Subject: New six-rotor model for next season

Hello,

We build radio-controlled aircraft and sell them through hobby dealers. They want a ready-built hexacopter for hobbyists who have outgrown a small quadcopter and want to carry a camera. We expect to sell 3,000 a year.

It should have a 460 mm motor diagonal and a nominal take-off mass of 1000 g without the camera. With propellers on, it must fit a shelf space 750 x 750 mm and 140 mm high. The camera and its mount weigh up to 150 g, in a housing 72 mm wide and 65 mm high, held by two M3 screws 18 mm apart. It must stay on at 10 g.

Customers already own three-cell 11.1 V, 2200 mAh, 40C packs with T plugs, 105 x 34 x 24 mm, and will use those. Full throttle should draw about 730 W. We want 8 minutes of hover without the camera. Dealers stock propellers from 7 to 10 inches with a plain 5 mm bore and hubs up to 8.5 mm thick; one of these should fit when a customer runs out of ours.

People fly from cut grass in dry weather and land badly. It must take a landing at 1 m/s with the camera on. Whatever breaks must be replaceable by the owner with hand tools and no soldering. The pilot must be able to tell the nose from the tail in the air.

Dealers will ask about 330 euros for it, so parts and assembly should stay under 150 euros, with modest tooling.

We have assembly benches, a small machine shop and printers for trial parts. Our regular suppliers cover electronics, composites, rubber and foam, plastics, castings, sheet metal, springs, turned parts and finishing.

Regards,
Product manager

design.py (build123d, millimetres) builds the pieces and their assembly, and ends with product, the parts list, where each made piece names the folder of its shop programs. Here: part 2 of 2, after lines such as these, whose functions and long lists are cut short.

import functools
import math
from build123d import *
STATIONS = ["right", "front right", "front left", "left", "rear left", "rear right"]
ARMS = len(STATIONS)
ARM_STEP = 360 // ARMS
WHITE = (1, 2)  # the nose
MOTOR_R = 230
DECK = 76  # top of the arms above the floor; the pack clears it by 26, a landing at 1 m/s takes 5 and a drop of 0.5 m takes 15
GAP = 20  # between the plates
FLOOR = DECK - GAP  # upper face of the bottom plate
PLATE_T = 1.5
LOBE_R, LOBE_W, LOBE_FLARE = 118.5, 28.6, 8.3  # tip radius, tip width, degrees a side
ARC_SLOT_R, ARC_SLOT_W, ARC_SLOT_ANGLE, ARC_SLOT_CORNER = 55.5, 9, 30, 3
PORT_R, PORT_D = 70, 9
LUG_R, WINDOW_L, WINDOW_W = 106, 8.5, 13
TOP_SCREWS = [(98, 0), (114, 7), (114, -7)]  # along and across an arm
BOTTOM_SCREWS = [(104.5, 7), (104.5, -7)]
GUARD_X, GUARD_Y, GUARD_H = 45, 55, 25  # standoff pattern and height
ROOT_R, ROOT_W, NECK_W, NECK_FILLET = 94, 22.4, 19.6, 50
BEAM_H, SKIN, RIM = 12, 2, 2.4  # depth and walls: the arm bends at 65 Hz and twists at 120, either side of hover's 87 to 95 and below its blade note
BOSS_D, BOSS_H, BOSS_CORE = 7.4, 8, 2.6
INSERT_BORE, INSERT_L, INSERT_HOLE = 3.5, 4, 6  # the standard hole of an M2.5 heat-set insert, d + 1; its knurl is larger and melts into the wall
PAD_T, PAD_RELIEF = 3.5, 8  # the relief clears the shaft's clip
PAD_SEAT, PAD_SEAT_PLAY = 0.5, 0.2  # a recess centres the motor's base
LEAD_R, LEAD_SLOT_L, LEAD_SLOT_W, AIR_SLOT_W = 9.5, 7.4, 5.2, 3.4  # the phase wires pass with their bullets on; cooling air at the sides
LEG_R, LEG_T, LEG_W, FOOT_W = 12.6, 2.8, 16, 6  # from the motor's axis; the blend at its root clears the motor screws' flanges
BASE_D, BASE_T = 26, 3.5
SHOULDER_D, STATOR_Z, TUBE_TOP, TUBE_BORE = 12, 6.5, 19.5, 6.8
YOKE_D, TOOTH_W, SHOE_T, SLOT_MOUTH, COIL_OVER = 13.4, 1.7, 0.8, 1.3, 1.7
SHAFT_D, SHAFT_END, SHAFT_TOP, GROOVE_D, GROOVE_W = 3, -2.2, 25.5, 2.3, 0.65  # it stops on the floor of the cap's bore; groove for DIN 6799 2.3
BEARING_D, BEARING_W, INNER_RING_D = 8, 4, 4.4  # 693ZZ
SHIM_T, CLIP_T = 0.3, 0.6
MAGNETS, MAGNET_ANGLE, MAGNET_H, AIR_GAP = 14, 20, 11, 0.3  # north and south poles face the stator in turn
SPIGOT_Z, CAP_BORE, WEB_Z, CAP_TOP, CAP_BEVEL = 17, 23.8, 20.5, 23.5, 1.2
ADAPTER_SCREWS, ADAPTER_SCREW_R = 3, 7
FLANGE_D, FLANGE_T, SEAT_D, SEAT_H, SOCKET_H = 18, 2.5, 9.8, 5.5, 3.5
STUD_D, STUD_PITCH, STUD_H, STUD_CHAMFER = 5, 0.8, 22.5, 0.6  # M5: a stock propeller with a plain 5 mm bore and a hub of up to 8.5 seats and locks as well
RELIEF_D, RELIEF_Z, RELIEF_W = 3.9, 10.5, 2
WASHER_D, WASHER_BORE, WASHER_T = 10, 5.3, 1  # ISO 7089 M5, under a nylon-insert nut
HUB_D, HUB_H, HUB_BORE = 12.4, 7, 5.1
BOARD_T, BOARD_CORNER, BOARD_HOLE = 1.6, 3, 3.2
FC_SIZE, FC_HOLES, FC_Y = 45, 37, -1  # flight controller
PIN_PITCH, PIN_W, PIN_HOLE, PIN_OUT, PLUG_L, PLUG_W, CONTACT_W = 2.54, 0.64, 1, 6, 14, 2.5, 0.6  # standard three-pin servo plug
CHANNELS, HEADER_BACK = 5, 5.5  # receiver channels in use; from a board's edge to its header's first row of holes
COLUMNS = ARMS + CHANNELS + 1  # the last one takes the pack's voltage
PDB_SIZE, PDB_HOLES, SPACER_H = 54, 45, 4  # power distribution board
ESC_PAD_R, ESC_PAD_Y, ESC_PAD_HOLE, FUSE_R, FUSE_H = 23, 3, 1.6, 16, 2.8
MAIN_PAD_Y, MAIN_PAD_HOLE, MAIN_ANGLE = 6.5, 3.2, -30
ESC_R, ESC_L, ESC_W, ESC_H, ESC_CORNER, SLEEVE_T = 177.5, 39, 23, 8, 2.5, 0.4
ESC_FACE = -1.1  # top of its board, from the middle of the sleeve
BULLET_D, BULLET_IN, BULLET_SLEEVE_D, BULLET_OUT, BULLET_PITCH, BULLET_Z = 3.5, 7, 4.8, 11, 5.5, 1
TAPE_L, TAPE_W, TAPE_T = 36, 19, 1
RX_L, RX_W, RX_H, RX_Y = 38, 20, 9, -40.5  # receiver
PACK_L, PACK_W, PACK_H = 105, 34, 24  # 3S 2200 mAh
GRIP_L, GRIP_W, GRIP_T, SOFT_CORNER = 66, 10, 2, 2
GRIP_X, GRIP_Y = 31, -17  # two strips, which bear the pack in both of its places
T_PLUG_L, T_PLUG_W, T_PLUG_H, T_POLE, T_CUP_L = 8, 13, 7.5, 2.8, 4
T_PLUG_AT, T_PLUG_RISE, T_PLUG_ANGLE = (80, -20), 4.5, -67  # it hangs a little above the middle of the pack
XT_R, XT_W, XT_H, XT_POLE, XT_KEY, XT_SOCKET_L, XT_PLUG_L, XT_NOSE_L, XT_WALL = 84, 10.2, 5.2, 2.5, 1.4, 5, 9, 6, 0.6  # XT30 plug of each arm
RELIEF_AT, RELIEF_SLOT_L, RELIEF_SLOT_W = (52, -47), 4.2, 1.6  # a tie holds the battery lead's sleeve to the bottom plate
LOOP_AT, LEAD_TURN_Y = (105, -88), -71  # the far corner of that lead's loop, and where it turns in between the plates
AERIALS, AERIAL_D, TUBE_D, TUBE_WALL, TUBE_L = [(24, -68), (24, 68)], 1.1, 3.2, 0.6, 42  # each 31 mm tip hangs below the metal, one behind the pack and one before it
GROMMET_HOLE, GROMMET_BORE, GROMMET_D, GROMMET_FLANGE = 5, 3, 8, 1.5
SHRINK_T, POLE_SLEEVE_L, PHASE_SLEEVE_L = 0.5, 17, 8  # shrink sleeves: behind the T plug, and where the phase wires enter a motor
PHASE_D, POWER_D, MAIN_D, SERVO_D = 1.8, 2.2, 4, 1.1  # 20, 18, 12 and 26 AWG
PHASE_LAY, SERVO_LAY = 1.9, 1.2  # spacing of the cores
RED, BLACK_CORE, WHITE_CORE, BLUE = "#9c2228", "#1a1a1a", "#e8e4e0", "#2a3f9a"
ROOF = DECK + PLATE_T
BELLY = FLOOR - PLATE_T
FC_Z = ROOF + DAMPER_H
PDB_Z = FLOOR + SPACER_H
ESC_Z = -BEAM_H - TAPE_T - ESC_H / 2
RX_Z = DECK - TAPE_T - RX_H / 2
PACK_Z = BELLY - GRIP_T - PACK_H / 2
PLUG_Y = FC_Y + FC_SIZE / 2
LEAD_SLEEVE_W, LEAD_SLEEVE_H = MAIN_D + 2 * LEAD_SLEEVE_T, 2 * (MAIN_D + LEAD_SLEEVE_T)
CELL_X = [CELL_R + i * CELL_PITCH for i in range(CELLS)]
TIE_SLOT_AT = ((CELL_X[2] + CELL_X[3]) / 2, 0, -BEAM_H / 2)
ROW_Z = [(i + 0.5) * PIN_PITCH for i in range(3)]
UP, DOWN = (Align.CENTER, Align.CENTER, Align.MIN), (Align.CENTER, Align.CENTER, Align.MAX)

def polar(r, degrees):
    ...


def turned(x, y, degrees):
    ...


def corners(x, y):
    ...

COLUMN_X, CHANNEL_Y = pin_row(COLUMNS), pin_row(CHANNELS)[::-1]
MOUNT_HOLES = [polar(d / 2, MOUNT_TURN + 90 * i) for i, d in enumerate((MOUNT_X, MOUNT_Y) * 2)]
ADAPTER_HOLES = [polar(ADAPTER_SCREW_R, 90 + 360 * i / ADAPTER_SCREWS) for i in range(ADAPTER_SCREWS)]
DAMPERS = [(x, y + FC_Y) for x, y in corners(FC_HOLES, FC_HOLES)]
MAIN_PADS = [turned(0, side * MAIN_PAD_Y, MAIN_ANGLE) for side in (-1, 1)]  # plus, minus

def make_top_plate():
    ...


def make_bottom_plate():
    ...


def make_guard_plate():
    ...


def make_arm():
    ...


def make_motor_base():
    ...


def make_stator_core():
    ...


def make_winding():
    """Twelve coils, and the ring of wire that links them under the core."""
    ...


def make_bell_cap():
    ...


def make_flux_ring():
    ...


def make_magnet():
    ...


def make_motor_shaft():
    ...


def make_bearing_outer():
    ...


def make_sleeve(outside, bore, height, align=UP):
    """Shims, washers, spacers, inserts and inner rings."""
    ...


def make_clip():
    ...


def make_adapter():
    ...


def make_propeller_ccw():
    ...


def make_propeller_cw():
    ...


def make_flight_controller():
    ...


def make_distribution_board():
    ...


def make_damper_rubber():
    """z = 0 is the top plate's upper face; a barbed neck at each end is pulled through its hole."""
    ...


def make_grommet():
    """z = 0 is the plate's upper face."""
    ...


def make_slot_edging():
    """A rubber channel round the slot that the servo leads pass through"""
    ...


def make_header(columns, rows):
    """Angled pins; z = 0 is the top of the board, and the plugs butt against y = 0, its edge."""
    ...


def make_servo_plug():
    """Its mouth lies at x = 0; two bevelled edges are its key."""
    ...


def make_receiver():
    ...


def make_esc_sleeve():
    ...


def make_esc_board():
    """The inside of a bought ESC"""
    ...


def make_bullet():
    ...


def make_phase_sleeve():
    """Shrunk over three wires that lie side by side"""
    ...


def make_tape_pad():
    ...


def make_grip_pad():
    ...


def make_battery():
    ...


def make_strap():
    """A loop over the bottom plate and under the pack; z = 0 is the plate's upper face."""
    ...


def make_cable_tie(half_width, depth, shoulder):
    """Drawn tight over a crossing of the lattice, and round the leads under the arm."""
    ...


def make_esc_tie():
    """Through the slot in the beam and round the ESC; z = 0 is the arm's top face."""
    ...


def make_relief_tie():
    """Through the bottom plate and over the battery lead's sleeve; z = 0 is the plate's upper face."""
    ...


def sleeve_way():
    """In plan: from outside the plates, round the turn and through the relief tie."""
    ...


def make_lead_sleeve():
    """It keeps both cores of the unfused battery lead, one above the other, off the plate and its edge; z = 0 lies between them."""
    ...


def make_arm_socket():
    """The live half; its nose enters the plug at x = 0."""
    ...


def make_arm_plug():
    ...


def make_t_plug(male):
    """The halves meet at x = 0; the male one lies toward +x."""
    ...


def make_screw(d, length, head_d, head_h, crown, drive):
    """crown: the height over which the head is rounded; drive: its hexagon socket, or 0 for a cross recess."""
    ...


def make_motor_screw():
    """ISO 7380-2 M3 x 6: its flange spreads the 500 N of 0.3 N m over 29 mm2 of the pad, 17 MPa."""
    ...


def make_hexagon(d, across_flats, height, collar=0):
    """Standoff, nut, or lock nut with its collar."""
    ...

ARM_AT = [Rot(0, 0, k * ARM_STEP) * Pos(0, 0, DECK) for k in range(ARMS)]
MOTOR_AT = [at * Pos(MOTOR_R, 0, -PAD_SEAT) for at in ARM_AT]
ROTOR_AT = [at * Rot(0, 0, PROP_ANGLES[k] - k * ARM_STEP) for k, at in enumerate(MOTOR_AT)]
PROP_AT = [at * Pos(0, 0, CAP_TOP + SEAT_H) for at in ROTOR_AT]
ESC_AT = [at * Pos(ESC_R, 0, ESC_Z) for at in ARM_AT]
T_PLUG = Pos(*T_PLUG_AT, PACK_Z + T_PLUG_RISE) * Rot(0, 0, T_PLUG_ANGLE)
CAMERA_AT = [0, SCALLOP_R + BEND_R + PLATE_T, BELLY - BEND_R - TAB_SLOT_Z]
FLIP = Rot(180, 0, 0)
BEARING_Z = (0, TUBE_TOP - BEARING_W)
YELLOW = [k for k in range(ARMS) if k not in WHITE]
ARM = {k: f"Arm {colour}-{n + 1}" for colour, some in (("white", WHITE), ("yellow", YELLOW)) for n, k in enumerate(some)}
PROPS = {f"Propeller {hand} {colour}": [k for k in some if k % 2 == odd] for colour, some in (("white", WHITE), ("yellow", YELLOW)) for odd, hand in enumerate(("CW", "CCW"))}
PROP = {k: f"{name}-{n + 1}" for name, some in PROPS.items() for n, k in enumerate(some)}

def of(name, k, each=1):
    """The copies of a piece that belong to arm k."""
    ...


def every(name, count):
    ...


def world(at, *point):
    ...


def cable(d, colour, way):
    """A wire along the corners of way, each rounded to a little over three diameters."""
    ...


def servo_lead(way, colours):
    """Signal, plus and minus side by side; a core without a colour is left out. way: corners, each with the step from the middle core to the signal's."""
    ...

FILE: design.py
SLACK = {0: -9.5, 1: -12, 4: 10, 5: 18}  # how far to the side the spare phase wire hangs, on the arms that have some
RUN_Z = ESC_Z + BULLET_Z  # the leads' height under an arm
TIED_Z = -BEAM_H - SERVO_LAY - SERVO_D / 2  # and where the tie draws them up against it
ESC_IN, ESC_PADS_Z = ESC_R - ESC_L / 2, ESC_Z + ESC_FACE  # the open end of an ESC's sleeve, and the face that its leads are soldered to
ESC_COLUMN = {2: 0, 3: 1, 4: 2, 5: 3, 0: 4, 1: 5}
ESC_LANES = {0: [(30, 31, 0), (50, 0, 0)], 1: [(25, 43, 0)], 2: [(-25, 43, 0)], 3: [(-33, 30, 0), (-52, 0, 0)],  # x, y, and how far the lead rises there
             4: [(-30, 0, 0), (-48, -28, 0), (-37, -64, 0)], 5: [(36, 0, 3), (36, -36, 3), (36, -62, 0)]}
STACK = (0, 0, -SERVO_LAY)


def phase_wires(k):
    start, rise, wires = ESC_R + ESC_L / 2 + BULLET_OUT, MOTOR_R - LEAD_R, []
    for i in (-1, 0, 1):
        y0, y1 = i * BULLET_PITCH, i * PHASE_LAY
        way = [(start, y0, RUN_Z), (rise, y1, RUN_Z)]
        if k in SLACK:
            y, turn, low = SLACK[k] + y1, start + 6.5, RUN_Z - 24
            way = [way[0], (turn, y0, RUN_Z), (turn, y, RUN_Z - 12), (turn - 22, y, RUN_Z - 12), (turn - 22, y / 2 + y1, low), (rise, y1, low)]
        way.append((rise, y1, STATOR_Z - COIL_OVER - PAD_SEAT))
        wires.append(cable(PHASE_D, BLUE, [world(ARM_AT[k], *p) for p in way]))
    return wires


def power_wires(k):
    """Distribution board to the arm's socket, and from its plug between the root's posts to the ESC."""
    on_board, in_plug, y, wires = PDB_Z + BOARD_T + POWER_D / 2 - DECK, XT_H / 2 - GAP, (POWER_D + SERVO_D) / 2 + 0.2, []
    to_socket = [(ESC_PAD_R, ESC_PAD_Y, on_board), (ESC_PAD_R + 14, XT_POLE, on_board), (PORT_R - 8, XT_POLE, in_plug), (XT_R - XT_SOCKET_L, XT_POLE, in_plug)]
    to_esc = [(XT_R + XT_PLUG_L, XT_POLE, in_plug), (ROOT_R + 5, y, in_plug), (LOBE_R, y, RUN_Z), (CELL_X[1], y, TIED_Z), (ESC_IN + 5, y, ESC_PADS_Z + POWER_D / 2)]
    for side, colour in ((1, RED), (-1, BLACK_CORE)):
        wires += [cable(POWER_D, colour, [world(ARM_AT[k], x, side * across, z) for x, across, z in way]) for way in (to_socket, to_esc)]
    return wires


def from_controller(column, z, y):
    """From a plug on the controller in a slack arch, which leaves the dampers free, down through the front slot, and back under the top plate to y."""
    x, high, start = COLUMN_X[column], FC_Z + BOARD_T + ROW_Z[1], PLUG_Y + PLUG_L
    return [((x, start, high), (0, 0, PIN_PITCH)), ((x, start + 3.5, high), (0, -0.6, PIN_PITCH)), ((0.85 * x, ARC_SLOT_R - 8.5, high + 6), (0, -0.2, 1.5)),
            ((0.75 * x, ARC_SLOT_R, high + 2), (0, SERVO_LAY, 0.8)), ((0.75 * x, ARC_SLOT_R, z), (0, SERVO_LAY, -SERVO_LAY)), ((0.75 * x, y, z), STACK)]


def esc_lead(k):
    z = FLOOR + 10.8
    under_arm = [(world(ARM_AT[k], x, 0, height), STACK) for x, height in
                 ((ROOT_R - 4, -BOSS_H - 3.3), (LUG_R - 3, -BOSS_H - 3.3), (LOBE_R - 5, TIED_Z - 0.4), (CELL_X[1], TIED_Z), (ESC_IN + 6, ESC_PADS_Z + 2))]
    under_arm.append((world(ARM_AT[k], ESC_IN + 14, 0, ESC_PADS_Z + SERVO_D / 2), (*turned(0, PIN_PITCH / 1.5, k * ARM_STEP), 0)))
    return servo_lead(from_controller(ESC_COLUMN[k], z, 43) + [((x, y, z + rise), STACK) for x, y, rise in ESC_LANES[k]] + under_arm, (WHITE_CORE, RED, BLACK_CORE))


def receiver_lead(n):
    lane, y = 1.4 * n, RX_Y + CHANNEL_Y[n]
    round_the_left = [((x, across, RX_Z), STACK) for x, across in ((-28 - lane / 2, 32 + lane), (-40 - lane, 6), (-42 - lane, y))]
    return servo_lead(from_controller(ARMS + CHANNELS - 1 - n, RX_Z, 36 + lane) + round_the_left + [((-RX_L / 2 - PLUG_L, y, RX_Z), (0, 0, -PIN_PITCH))], [BLACK_CORE] * 3)


def sense_lead():
    """The pack's voltage and its return, from the distribution board to the header's last column."""
    z = PDB_Z + BOARD_T + ROW_Z[0]
    into_plug = [((0, PDB_SIZE / 2 + PLUG_L + out, z), (-PIN_PITCH, 0, 0)) for out in (4, 0)]
    return servo_lead(from_controller(COLUMNS - 1, z, 0)[:-1] + into_plug, (BLACK_CORE, None, BLACK_CORE))


def main_wires():
    """Pack to T plug; from there in a loop between the right and rear right arms, through the sleeve, and over the fuses to the distribution board."""
    wires, on_board = [], PDB_Z + BOARD_T + MAIN_D / 2
    turn = sleeve_way()[1]
    for side, colour, pad in ((-1, RED, MAIN_PADS[0]), (1, BLACK_CORE, MAIN_PADS[1])):
        knee = world(T_PLUG, -27 - 2 * side, side * T_POLE, 0)
        wires.append(cable(MAIN_D, colour, [(PACK_L / 2, knee.Y, knee.Z), knee, world(T_PLUG, -T_PLUG_L, side * T_POLE, 0)]))
        z, far = FLOOR + (LEAD_SLEEVE_H + side * MAIN_D) / 2, Vector(LOOP_AT) + (Vector(LOOP_AT) - turn).normalized() * side * T_POLE
        wires.append(cable(MAIN_D, colour, [
            *[world(T_PLUG, along, side * T_POLE, 0) for along in (T_PLUG_L + T_CUP_L, T_PLUG_L + POLE_SLEEVE_L + 3)], (far.X, far.Y, z), (turn.X, turn.Y, z), (turn.X, -29.5 + 2 * side, z),
            *[(*turned(r, side * y, MAIN_ANGLE), on_board + FUSE_H) for r, y in ((ESC_PAD_R + 4, 2.2), (9, 4.5))], (*pad, on_board)]))
    return wires


def aerials():
    """Coaxial leads under the top plate, each down into its tube."""
    high, tip = RX_Z + 2, FLOOR + GROMMET_FLANGE - TUBE_L + 1
    (x0, y0), (x1, y1) = AERIALS
    return [cable(AERIAL_D, "grey", way) for way in (
        [(RX_L / 2, RX_Y - 4, high), (x0, RX_Y - 4, high), (x0, y0, high), (x0, y0, tip)],
        [(RX_L / 2, RX_Y + 4, high), (x1 + 6, RX_Y + 4, high), (x1 + 6, ARC_SLOT_R - 15, high), (x1, y1, high), (x1, y1, tip)])]


if __name__ == "__main__":
    arm, prop_ccw, prop_cw = make_arm(), make_propeller_ccw(), make_propeller_cw()
    base, core, winding, cap, ring = make_motor_base(), make_stator_core(), make_winding(), make_bell_cap(), make_flux_ring()
    magnet, shaft, clip, adapter = make_magnet(), make_motor_shaft(), make_clip(), make_adapter()
    outer_ring, inner_ring = make_bearing_outer(), make_sleeve(INNER_RING_D, SHAFT_D, BEARING_W)
    shim, bell_spacer = make_sleeve(INNER_RING_D, SHAFT_D + 0.1, SHIM_T), make_sleeve(INNER_RING_D, SHAFT_D + 0.1, WEB_Z - TUBE_TOP)
    washer, insert = make_sleeve(WASHER_D, WASHER_BORE, WASHER_T), make_sleeve(INSERT_BORE, 2.5, INSERT_L, DOWN)
    damper_rubber, spacer, grip_pad = make_damper_rubber(), make_sleeve(6, 3.2, SPACER_H), make_grip_pad()
    grommet, aerial_tube = make_grommet(), make_sleeve(TUBE_D, TUBE_D - 2 * TUBE_WALL, TUBE_L, DOWN)
    arm_socket, arm_plug = make_arm_socket(), make_arm_plug()
    frame_screw, board_screw = make_screw(2.5, 6, 4.7, 1.4, 1.2, 1.5), make_screw(3, 12, 5.7, 1.65, 1.4, 2)
    motor_screw, adapter_screw, guard_screw = make_motor_screw(), make_screw(2, 5, 3.8, 2, 0.2, 1.5), make_screw(3, 8, 5.6, 2.4, 1.2, 0)
    standoff, board_nut, propeller_nut = make_hexagon(3, 5.5, GUARD_H), make_hexagon(3, 5.5, 2.4), make_hexagon(STUD_D, 8, 4.7, 1.5)
    phase_sleeve, pole_sleeve = make_phase_sleeve(), make_sleeve(MAIN_D + 3 * SHRINK_T, MAIN_D, POLE_SLEEVE_L)
    esc_board, esc_sleeve, bullet, tape, servo_plug = make_esc_board(), make_esc_sleeve(), make_bullet(), make_tape_pad(), make_servo_plug()
    lead_tie = make_cable_tie(POWER_D + SERVO_D / 2 + 0.2, SERVO_LAY + SERVO_D / 2 + 0.2 - TIED_Z, 0)
    bullet_tie = make_cable_tie(BULLET_PITCH + BULLET_SLEEVE_D / 2, BULLET_SLEEVE_D / 2 - RUN_Z, 1.4)
    esc_tie = make_esc_tie()

    assembly = Compound(children=[
        Pos(0, 0, BELLY) * make_bottom_plate(),  # Bottom plate-1
        Pos(0, 0, DECK) * make_top_plate(),  # Top plate-1
        Pos(0, 0, ROOF + GUARD_H) * make_guard_plate(),  # Guard plate-1
        *[ARM_AT[k] * arm for k in WHITE],  # Arm white
        *[ARM_AT[k] * arm for k in YELLOW],  # Arm yellow
        *[at * Pos(x, y, 0) * insert for at in ARM_AT for x, y in TOP_SCREWS],  # Top insert
        *[at * Pos(x, y, -GAP) * FLIP * insert for at in ARM_AT for x, y in BOTTOM_SCREWS],  # Bottom insert
        *[at * Pos(x, y, PLATE_T) * frame_screw for at in ARM_AT for x, y in TOP_SCREWS],  # Top screw
        *[at * Pos(x, y, -GAP - PLATE_T) * FLIP * frame_screw for at in ARM_AT for x, y in BOTTOM_SCREWS],  # Bottom screw
        *[Pos(x, y, ROOF) * standoff for x, y in corners(GUARD_X, GUARD_Y)],  # Standoff
        *[Pos(x, y, DECK) * FLIP * guard_screw for x, y in corners(GUARD_X, GUARD_Y)],  # Standoff screw
        *[Pos(x, y, ROOF + GUARD_H + PLATE_T) * guard_screw for x, y in corners(GUARD_X, GUARD_Y)],  # Guard screw
        *[at * base for at in MOTOR_AT],  # Motor base
        *[at * Pos(0, 0, STATOR_Z) * core for at in MOTOR_AT],  # Stator core
        *[at * Pos(0, 0, STATOR_Z) * winding for at in MOTOR_AT],  # Stator winding
        *[at * Pos(0, 0, z) * outer_ring for at in MOTOR_AT for z in BEARING_Z],  # Bearing outer ring
        *[at * Pos(0, 0, z) * inner_ring for at in ROTOR_AT for z in BEARING_Z],  # Bearing inner ring
        *[at * Pos(x, y, PAD_SEAT - PAD_T) * FLIP * motor_screw for at in MOTOR_AT for x, y in MOUNT_HOLES],  # Motor screw
        *[at * Pos(-LEAD_R, 0, 0) * phase_sleeve for at in MOTOR_AT],  # Phase sleeve
        *[at * cap for at in ROTOR_AT],  # Bell cap
        *[at * ring for at in ROTOR_AT],  # Flux ring
        *[at * Rot(0, 0, 360 * i / MAGNETS) * Pos(0, 0, SPIGOT_Z) * magnet for at in ROTOR_AT for i in range(0, MAGNETS, 2)],  # Magnet
        *[at * Rot(0, 0, 360 * i / MAGNETS) * Pos(0, 0, SPIGOT_Z) * magnet for at in ROTOR_AT for i in range(1, MAGNETS, 2)],  # South magnet
        *[at * shaft for at in ROTOR_AT],  # Motor shaft
        *[at * Pos(0, 0, TUBE_TOP) * bell_spacer for at in ROTOR_AT],  # Bell spacer
        *[at * Pos(0, 0, -SHIM_T) * shim for at in ROTOR_AT],  # Shim
        *[at * Pos(0, 0, -SHIM_T - CLIP_T) * clip for at in ROTOR_AT],  # Shaft clip
        *[at * Pos(0, 0, CAP_TOP) * adapter for at in ROTOR_AT],  # Propeller adapter
        *[at * Pos(x, y, CAP_TOP + FLANGE_T) * adapter_screw for at in ROTOR_AT for x, y in ADAPTER_HOLES],  # Adapter screw
        *[PROP_AT[k] * prop_cw for k in PROPS["Propeller CW white"]],  # Propeller CW white
        *[PROP_AT[k] * prop_ccw for k in PROPS["Propeller CCW white"]],  # Propeller CCW white
        *[PROP_AT[k] * prop_cw for k in PROPS["Propeller CW yellow"]],  # Propeller CW yellow
        *[PROP_AT[k] * prop_ccw for k in PROPS["Propeller CCW yellow"]],  # Propeller CCW yellow
        *[at * Pos(0, 0, HUB_H) * washer for at in PROP_AT],  # Propeller washer
        *[at * Pos(0, 0, HUB_H + WASHER_T) * propeller_nut for at in PROP_AT],  # Propeller nut
        *[at * esc_board for at in ESC_AT],  # ESC board
        *[at * esc_sleeve for at in ESC_AT],  # ESC sleeve
        *[at * Pos(0, 0, ESC_H / 2) * tape for at in ESC_AT],  # Tape pad
        Pos(0, RX_Y, DECK - TAPE_T) * tape,  # Tape pad-7
        *[at * Pos(ESC_L / 2, i * BULLET_PITCH, BULLET_Z) * bullet for at in ESC_AT for i in (-1, 0, 1)],  # Bullet plug
        *[at * Pos(CELL_X[1], 0, 0) * lead_tie for at in ARM_AT],  # Lead tie
        *[at * Pos(CELL_X[-1], 0, 0) * bullet_tie for at in ARM_AT],  # Bullet tie
        *[at * Pos(TIE_SLOT_AT[0], 0, 0) * esc_tie for at in ARM_AT],  # ESC tie
        Pos(0, FC_Y, FC_Z) * make_flight_controller(),  # Flight controller-1
        Pos(0, PLUG_Y, FC_Z + BOARD_T) * make_header(COLUMNS, 3),  # Servo header-1
        *[Pos(x, y, ROOF) * damper_rubber for x, y in DAMPERS],  # Damper rubber
        Pos(0, 0, DECK) * Rot(0, 0, 90) * make_slot_edging(),  # Slot edging-1
        *[Pos(x, PLUG_Y, FC_Z + BOARD_T + ROW_Z[1]) * Rot(0, 0, 90) * servo_plug for x in COLUMN_X],  # Controller plug
        Pos(0, RX_Y, RX_Z) * make_receiver(),  # Receiver-1
        *[Pos(-RX_L / 2, RX_Y + y, RX_Z) * Rot(0, 0, 180) * servo_plug for y in CHANNEL_Y],  # Receiver plug
        *[Pos(x, y, FLOOR) * grommet for x, y in AERIALS],  # Aerial grommet
        *[Pos(x, y, FLOOR + GROMMET_FLANGE) * aerial_tube for x, y in AERIALS],  # Aerial tube
        Pos(0, 0, PDB_Z) * make_distribution_board(),  # Distribution board-1
        Pos(0, PDB_SIZE / 2, PDB_Z + BOARD_T) * make_header(3, 1),  # Sense header-1
        Pos(0, PDB_SIZE / 2, PDB_Z + BOARD_T + ROW_Z[0]) * Rot(0, 0, 90) * Rot(90, 0, 0) * servo_plug,  # Sense plug-1
        *[Pos(x, y, FLOOR) * spacer for x, y in corners(PDB_HOLES, PDB_HOLES)],  # Board spacer
        *[Pos(x, y, BELLY) * FLIP * board_screw for x, y in corners(PDB_HOLES, PDB_HOLES)],  # Board screw
        *[Pos(x, y, PDB_Z + BOARD_T) * board_nut for x, y in corners(PDB_HOLES, PDB_HOLES)],  # Board nut
        *[at * Pos(XT_R, 0, XT_H / 2 - GAP) * arm_socket for at in ARM_AT],  # Arm socket
        *[at * Pos(XT_R, 0, XT_H / 2 - GAP) * arm_plug for at in ARM_AT],  # Arm plug
        Pos(*RELIEF_AT, FLOOR) * make_relief_tie(),  # Relief tie-1
        Pos(0, 0, FLOOR + LEAD_SLEEVE_H / 2) * make_lead_sleeve(),  # Lead sleeve-1
        *[Pos(x, GRIP_Y, BELLY - GRIP_T) * Rot(0, 0, 90) * grip_pad for x in (GRIP_X, -GRIP_X)],  # Grip pad
        Pos(0, 0, PACK_Z) * make_battery(),  # Battery-1
        Pos(0, 0, FLOOR) * make_strap(),  # Battery strap-1
        T_PLUG * make_t_plug(male=False),  # Battery socket-1
        T_PLUG * make_t_plug(male=True),  # Battery plug-1
        T_PLUG * Pos(T_PLUG_L, -T_POLE, 0) * Rot(0, 90, 0) * pole_sleeve,  # Red sleeve-1
        T_PLUG * Pos(T_PLUG_L, T_POLE, 0) * Rot(0, 90, 0) * pole_sleeve,  # Black sleeve-1
    ])

    def made(folder, material, finish, **more):
        return {"folder": folder, "material": material, "finish": finish, **more}

    def bought(name, material, finish, grams, **more):
        return {"bought": name, "material": material, "finish": finish, "grams": grams, **more}

    def thread(male, d, pitch, z0, z1, x=0, y=0):
        return {"male": male, "d": d, "pitch": pitch, "from": [x, y, z0], "to": [x, y, z1]}

    def put(copies, way, travel):
        return {"put": copies if isinstance(copies, list) else [copies], "from": list(way), "travel": travel}

    def bell(k):
        """What turns of the motor."""
        return [*of("Magnet", k, MAGNETS // 2), *of("South magnet", k, MAGNETS // 2), *of("Bearing inner ring", k, 2),
                *[f"{name}-{k + 1}" for name in ("Bell cap", "Flux ring", "Motor shaft", "Bell spacer", "Shim", "Shaft clip")]]

    def motor(k):
        return [*[f"{name}-{k + 1}" for name in ("Motor base", "Stator core", "Stator winding")], *of("Bearing outer ring", k, 2), *bell(k)]

    def rotor(k):
        return [PROP[k], *bell(k), *of("Adapter screw", k, ADAPTER_SCREWS), *[f"{name}-{k + 1}" for name in ("Propeller adapter", "Propeller washer", "Propeller nut")]]

    def arm_joins(k):
        n = k + 1
        return [*[[copy, ARM[k], "press"] for copy in of("Top insert", k, 3) + of("Bottom insert", k, 2)],
                *[[copy, f"ESC board-{n}", "press"] for copy in of("Bullet plug", k, 3)],  # sprung contacts that pull apart by hand
                [f"Tape pad-{n}", ARM[k], "glue"], [f"ESC sleeve-{n}", f"Tape pad-{n}", "glue"], [f"ESC tie-{n}", ARM[k], "tie"], [f"ESC tie-{n}", f"ESC sleeve-{n}", "tie"],
                [f"Arm plug-{n}", f"Arm socket-{n}", "press"]]  # sprung contacts that pull apart by hand

    ABOVE, BELOW = (0, 0, 1), (0, 0, -1)

    def arm_steps(k):
        """Motor and wired arm, each built on the bench."""
        n = k + 1
        return [
            {"group": f"motor {n}", "steps": [
                {"put": motor(k)}, put(f"Phase sleeve-{n}", BELOW, 12), put(f"Propeller adapter-{n}", ABOVE, 10), put(of("Adapter screw", k, ADAPTER_SCREWS), ABOVE, 28)]},
            {"group": f"arm {n}", "steps": [
                {"put": [ARM[k]]}, put(of("Top insert", k, 3), ABOVE, 10), put(of("Bottom insert", k, 2), BELOW, 10),
                put(f"@motor {n}", ABOVE, 15), put(of("Motor screw", k, 4), BELOW, DECK),
                put(f"Tape pad-{n}", BELOW, 20), put([f"ESC board-{n}", f"ESC sleeve-{n}"], BELOW, 20),
                {"put": of("Bullet plug", k, 3), "path": [[*polar(BULLET_IN + 2, k * ARM_STEP), 0], [0, 0, -50]]},
                {"put": [f"Lead tie-{n}", f"ESC tie-{n}", f"Bullet tie-{n}"], "in_place": "tied"}]}]

    def spin(degrees, seconds):
        return {"move": {f"{name} rotor": degrees * (1 if k % 2 else -1) for k, name in enumerate(STATIONS)}, "seconds": seconds, "steady": True}

    PLATE, BAR, BLACK = "aluminium 5052-H32", "aluminium 6061-T6", "black anodised"
    MOTOR = "brushless outrunner motor 2210, 1150 KV, 11.1 V, 15 A, 12 teeth and 14 poles, with leads"
    ESC = "brushless speed controller 20 A, 2 to 3 cells, 500 Hz input, 5 V 2 A linear regulator, low-voltage cut-off"
    SERVO_PLUG = bought("servo plug, three-pin, keyed, 2.54 mm pitch, 3 A", "PA6", "black plastic", 0.4)
    TIE = bought("cable tie 2.5 x 150, nylon, 80 N", "pa66", "black plastic", 0.2, flexible=True)

    product = {
        "name": "Hexacopter, 460 mm",
        "yearly": 3000,
        "pieces": {
            "Bottom plate": made("bottom_plate", PLATE, BLACK),
            "Top plate": made("top_plate", BAR, BLACK),
            "Guard plate": made("guard_plate", PLATE, BLACK),
            "Arm white": made("arm", "PA6-GF30", "white plastic"),
            "Arm yellow": made("arm", "PA6-GF30", "#f0e62a plastic"),
            "Propeller CW white": made("propeller_cw", "PA6-GF30", "white plastic"),
            "Propeller CW yellow": made("propeller_cw", "PA6-GF30", "#f4f230 plastic"),
            "Propeller CCW white": made("propeller_ccw", "PA6-GF30", "white plastic"),
            "Propeller CCW yellow": made("propeller_ccw", "PA6-GF30", "#f4f230 plastic"),
            "Propeller adapter": made("adapter", BAR, BLACK, threads=[thread(True, STUD_D, STUD_PITCH, RELIEF_Z + RELIEF_W, STUD_H)]),
            "Flight controller": made("flight_controller", "FR4", "#22307a plastic"),
            "Distribution board": made("distribution_board", "FR4", "green plastic"),
            "Tape pad": made("tape_pad", "foam", "black foam"),
            "Grip pad": made("grip_pad", "rubber EPDM", "black rubber"),
            "Motor base": bought(MOTOR, BAR, BLACK, 5, threads=[thread(False, 3, 0.5, 0, BASE_T, x, y) for x, y in MOUNT_HOLES]),
            "Stator core": bought(MOTOR, "electrical steel M270-35A", "dark green paint", 13),
            "Stator winding": bought(MOTOR, "copper", "copper", 6),
            "Bell cap": bought(MOTOR, BAR, BLACK, 4.9, threads=[thread(False, 2, 0.4, CAP_TOP, WEB_Z, x, y) for x, y in ADAPTER_HOLES]),
            "Flux ring": bought(MOTOR, "mild steel S235", "nickel", 9.1),
            "Magnet": bought(MOTOR, "neodymium", "nickel", 0.5),  # north pole inward
            "South magnet": bought(MOTOR, "neodymium", "nickel", 0.5),  # south pole inward
            "Motor shaft": bought(MOTOR, "stainless steel 420", "stainless steel", 1.5),
            "Bearing outer ring": bought(MOTOR, "bearing steel 100Cr6", "steel", 0.6),
            "Bearing inner ring": bought(MOTOR, "bearing steel 100Cr6", "steel", 0.2),
            "Bell spacer": bought(MOTOR, "spring steel", "steel", 0.02),
            "Shim": bought(MOTOR, "brass", "brass", 0.02),
            "Shaft clip": bought(MOTOR, "spring steel", "blackened steel", 0.08),
            "Motor screw": bought("flanged button head screw M3 x 6, ISO 7380-2, class 10.9", "bolt steel 23MnB4", "blackened steel", 0.6, threads=[thread(True, 3, 0.5, 0, -6)]),
            "Adapter screw": {"bought": "ISO4762 M2x5", "finish": "zinc steel"},
            "Propeller washer": {"bought": "ISO7089 M5", "finish": "blackened steel"},
            "Propeller nut": {"bought": "ISO7040 M5", "finish": "blackened steel"},
            "Top insert": {"bought": "INSERT M2.5x4"},
            "Bottom insert": {"bought": "INSERT M2.5x4"},
            "Top screw": {"bought": "ISO7380 M2.5x6", "finish": "blackened steel"},
            "Bottom screw": {"bought": "ISO7380 M2.5x6", "finish": "blackened steel"},
            "Standoff": bought("nylon pillar M3 x 25, tapped at both ends, 5.5 across flats", "PA6", "#e6e2cc plastic", 0.6,
                               threads=[thread(False, 3, 0.5, end, GUARD_H / 2) for end in (0, GUARD_H)]),
            "Standoff screw": {"bought": "ISO7045 M3x8"},
            "Guard screw": {"bought": "ISO7045 M3x8"},
            "Board screw": bought("nylon button head screw M3 x 12", "PA6", "black plastic", 0.13, threads=[thread(True, 3, 0.5, 0, -12)]),
            "Board nut": bought("nylon hexagon nut M3", "PA6", "black plastic", 0.05, threads=[thread(False, 3, 0.5, 0, 2.4)]),
            "Damper rubber": bought("hollow ball damper 8.5 x 8 for 4 mm holes, silicone of 25 Shore A, 0.3 N/mm", "silicone", "black rubber", 0.3, flexible=True),
            "Aerial grommet": bought("rubber grommet for a 5 mm hole, 5 x 3, 1.5 mm panel", "rubber", "black rubber", 0.19, flexible=True),
            "Aerial tube": bought("guide tube 3.2 x 2, nylon, cut to 42 mm", "PA6", "black plastic", 0.23),
            "Lead sleeve": bought("insulating sleeve 6.5 x 0.7, clear silicone, cut to 46 mm", "silicone", "clear", 0.8),
            "Slot edging": bought("grommet strip for 1.5 mm sheet, EPDM, cut to 68 mm", "rubber EPDM", "black rubber", 0.3),
            "Board spacer": bought("round spacer M3 x 4, bore 3.2, outside 6, nylon", "PA6", "white plastic", 0.09),
            "ESC board": bought(ESC, "FR4", "green plastic", 12),
            "ESC sleeve": bought(ESC, "PVC", "black plastic", 1),
            "Bullet plug": bought("bullet connector 3.5 mm, male, 40 A, in shrink sleeve", "brass", "black plastic", 0.7),
            "Phase sleeve": bought("heat-shrink tube 6 x 8", "LDPE", "black plastic", 0.05),
            "Red sleeve": bought("heat-shrink tube 6 x 17, red", "LDPE", f"{RED} plastic", 0.15),
            "Black sleeve": bought("heat-shrink tube 6 x 17, black", "LDPE", "black plastic", 0.15),
            "Lead tie": TIE,
            "Bullet tie": TIE,
            "ESC tie": TIE,
            "Relief tie": TIE,
            "Arm socket": bought("XT30 plug, female, keyed, 15 A, 30 A peak", "PA6", "black plastic", 0.8),
            "Arm plug": bought("XT30 plug, male, keyed, 15 A, 30 A peak", "PA6", "black plastic", 0.8),
            "Servo header": bought("pin header 3x12, 2.54 mm pitch, angled, 3 A", "PBT-GF30", "black plastic", 3.3),
            "Sense header": bought("pin header 1x3, 2.54 mm pitch, angled, 3 A", "PBT-GF30", "black plastic", 0.22),
            "Sense plug": SERVO_PLUG,
            "Controller plug": SERVO_PLUG,
            "Receiver plug": SERVO_PLUG,
            "Receiver": bought("radio receiver 2.4 GHz, 6 channels, 5 V 30 mA, two aerials, with failsafe", "ABS", "black plastic", 7),
            # A flight pack has no protection chip, for a cut-out would drop the craft: the controller watches its voltage and sounds in time to land
            "Battery": bought("lithium polymer battery pack 3S, 11.1 V, 2200 mAh, 40C, with balance plug", "lithium polymer", "dark grey plastic", 185),
            "Battery strap": bought("hook-and-loop battery strap 20 x 200", "fabric", "black fabric", 3, flexible=True),
            "Battery socket": bought("T plug, female, 60 A, 75 A peak", "PA6", "#a02830 plastic", 2),
            "Battery plug": bought("T plug, male, 60 A, 75 A peak", "PA6", "#a02830 plastic", 2),
        },
        "bodies": {"frame": ["Bottom plate-1"], **{f"{name} rotor": rotor(k) for k, name in enumerate(STATIONS)}},

        "joins": [
            *[join for k in range(ARMS) for join in arm_joins(k)],
            ["Servo header-1", "Flight controller-1", "solder"], ["Sense header-1", "Distribution board-1", "solder"],
            *[[damper, panel, "snap"] for damper in every("Damper rubber", 4) for panel in ("Top plate-1", "Flight controller-1")],
            *[[tube, grommet, "press"] for tube, grommet in zip(every("Aerial tube", 2), every("Aerial grommet", 2))],
            # Servo plugs and the T plug hold by sprung contacts, and pull apart by hand
            *[[plug, "Servo header-1", "press"] for plug in every("Controller plug", COLUMNS)],
            *[[plug, "Receiver-1", "press"] for plug in every("Receiver plug", CHANNELS)], ["Sense plug-1", "Sense header-1", "press"],
            ["Tape pad-7", "Top plate-1", "glue"], ["Receiver-1", "Tape pad-7", "glue"], *[[pad, "Bottom plate-1", "glue"] for pad in every("Grip pad", 2)],
            ["Relief tie-1", "Bottom plate-1", "tie"], ["Relief tie-1", "Lead sleeve-1", "tie"],
            ["Battery strap-1", "Bottom plate-1", "tie"], ["Battery strap-1", "Battery-1", "tie"], ["Battery plug-1", "Battery socket-1", "press"],
            ["Red sleeve-1", "Battery plug-1", "press"], ["Black sleeve-1", "Battery plug-1", "press"]],  # shrunk on by hot air
        "joints": [{"name": f"{name} rotor", "type": "hinge", "on": "frame", "moves": f"{name} rotor", "at": list(world(MOTOR_AT[k], 0, 0, TUBE_TOP / 2)), "axis": [0, 0, 1]}
                   for k, name in enumerate(STATIONS)],
        # 1150 rpm/V is 0.0083 N m/A: 7 A rated, 11 A at full throttle; 12,765 rpm unloaded at 11.1 V
        "drives": [{"joint": f"{name} rotor", "by": [f"Stator core-{k + 1}", f"Flux ring-{k + 1}"], "rated": 0.06, "peak": 0.09, "speed": 12765 * 6, "brake": False}
                   for k, name in enumerate(STATIONS)],
        "tools": [{"on": "Bottom plate-1", "at": CAMERA_AT, "payload_kg": 0.15}],
        "balances": True,  # it flies: 6 N a rotor at 9,500 rpm is nearly three times its weight with the camera
        # Rails
        #   11.1 V (12.6 full), 10 A in hover (11 minutes), 66 A peak: pack (88 A) -> T plug (75 A peak) -> 12 AWG, unfused and sleeved -> distribution board
        #     The controller caps the throttle at 88%, which is 11.1 V of a full pack and 11 A a motor; without the cap, the pack's sag holds the sum to 68 A
        #   each arm, 11 A: 20 A fuse on that board -> 18 AWG -> XT30 -> ESC of 20 A; a fuse cuts off its own arm, and nothing before it
        #   5 V, 0.1 A: the regulators of the front left and rear right ESCs -> their servo leads -> a diode each on the controller -> controller and receiver;
        #     either carries the load alone, and the other four plus cores end at the header
        #   3.3 V, 10 mA: regulator on the controller -> gyro and accelerometer, on the same board; its bus is shifted to 5 V
        # Each motor: three 20 AWG phase wires, 11 A -> bullets -> its ESC, which senses the rotor by the idle phase; no encoder, no brake
        # Each ESC: 500 Hz pulses on the signal core of its lead, from header columns 1 to 6
        # Receiver: five leads to header columns 7 to 11 (throttle, roll, pitch, yaw, mode), and two aerials
        # Pack voltage: 33k on the distribution board -> sense lead -> column 12 -> 10k and the processor's A3; the sounder beeps from 10.5 V, well before the ESCs ease off at 9 V
        # Loss of radio: the controller levels the craft, sinks at a little under hover throttle, and disarms after that descent
        # Stop: disarming by stick sends zero throttle to all ESCs; pulling the T plug isolates everything
        "cables": [*main_wires(), *aerials(), *sense_lead(), *[wire for k in range(ARMS) for wire in phase_wires(k) + power_wires(k) + esc_lead(k)],
                   *[wire for n in range(CHANNELS) for wire in receiver_lead(n)]],
        # The arms go on the top plate while its underside is open, so that each lead is laid and passed through the slot before it is plugged; the bottom plate closes the frame
        # Plugs and sleeves are on their leads beforehand, and a step only mates them; the leads themselves have no step
        "order": [
            *[step for k in range(ARMS) for step in arm_steps(k)],
            {"group": "controller", "steps": [{"put": ["Flight controller-1"]}, put("Servo header-1", ABOVE, 10)]},
            {"group": "distribution", "steps": [{"put": ["Distribution board-1"]}, put("Sense header-1", ABOVE, 10)]},
            {"group": "belly", "steps": [
                {"put": ["Bottom plate-1"]}, put(every("Grip pad", 2), BELOW, 10), put(every("Aerial grommet", 2), ABOVE, 10), {"put": ["Battery strap-1"], "in_place": "threaded"},
                put(every("Board screw", 4), BELOW, 18), put(every("Board spacer", 4), ABOVE, 15), put("@distribution", ABOVE, 15), put(every("Board nut", 4), ABOVE, 15),
                put("Lead sleeve-1", ABOVE, 15), {"put": ["Relief tie-1"], "in_place": "tied"}]},
            {"put": ["Top plate-1"]}, put("Slot edging-1", ABOVE, 10), put(every("Damper rubber", 4), ABOVE, 12), put("@controller", ABOVE, 15),
            put(every("Standoff", 4), ABOVE, 20), put(every("Standoff screw", 4), BELOW, 12), put("Tape pad-7", BELOW, 10), put("Receiver-1", BELOW, 10),
            *[step for k in range(ARMS) for step in (put(f"@arm {k + 1}", BELOW, 60), put(of("Top screw", k, 3), ABOVE, 12))],
            put(every("Receiver plug", CHANNELS)[::2], (-1, 0, 0), 12), put(every("Receiver plug", CHANNELS)[1::2], (-1, 0, 0), 20),
            put(every("Controller plug", COLUMNS)[::2], (0, 1, 0), 12), put(every("Controller plug", COLUMNS)[1::2], (0, 1, 0), 20),
            put(every("Arm plug", ARMS), BELOW, 20), put("@belly", BELOW, DECK), put(every("Bottom screw", 2 * ARMS), BELOW, 12),
            *[{"put": [f"Arm socket-{k + 1}"], "path": [[*polar(-XT_NOSE_L - 2, k * ARM_STEP), 0], [0, 0, 3], [*polar(55, k * ARM_STEP - 90), 0]]} for k in range(ARMS)],
            put("Sense plug-1", (0, 1, 0), 60), put(every("Aerial tube", 2), BELOW, 15),
            put("Guard plate-1", ABOVE, 15), put(every("Guard screw", 4), ABOVE, 12),
            put([PROP[k] for k in range(ARMS)], ABOVE, 25), put(every("Propeller washer", ARMS), ABOVE, 15), put(every("Propeller nut", ARMS), ABOVE, 15),
            put("Battery-1", (1, 0, 0), 100), put("Battery socket-1", BELOW, 20),
            put("Battery plug-1", (*polar(1, T_PLUG_ANGLE), 0), 15), *[put(f"{colour} sleeve-1", (*polar(1, T_PLUG_ANGLE), 0), 20) for colour in ("Red", "Black")]],
        "show": [spin(180, 1.5), spin(900, 1.5), spin(3600, 3)],
        "spec": {"grams": 1000, "volts": 11.1, "watts": 730, "loads": [
            {"on": ARM[0], "newtons": 51, "way": [0, 0, 1], "at": [MOTOR_R + LEG_R, 0, 0]},  # one foot's share of a landing at 1 m/s, with the camera
            {"on": ARM[0], "newtons": 31, "way": [-1, 0, 0], "at": [MOTOR_R + LEG_R, 0, 0]},  # and its friction
            {"on": "Bottom plate-1", "newtons": 15, "way": [0, -1, 0], "at": CAMERA_AT}]},  # the camera at 10 g
    }
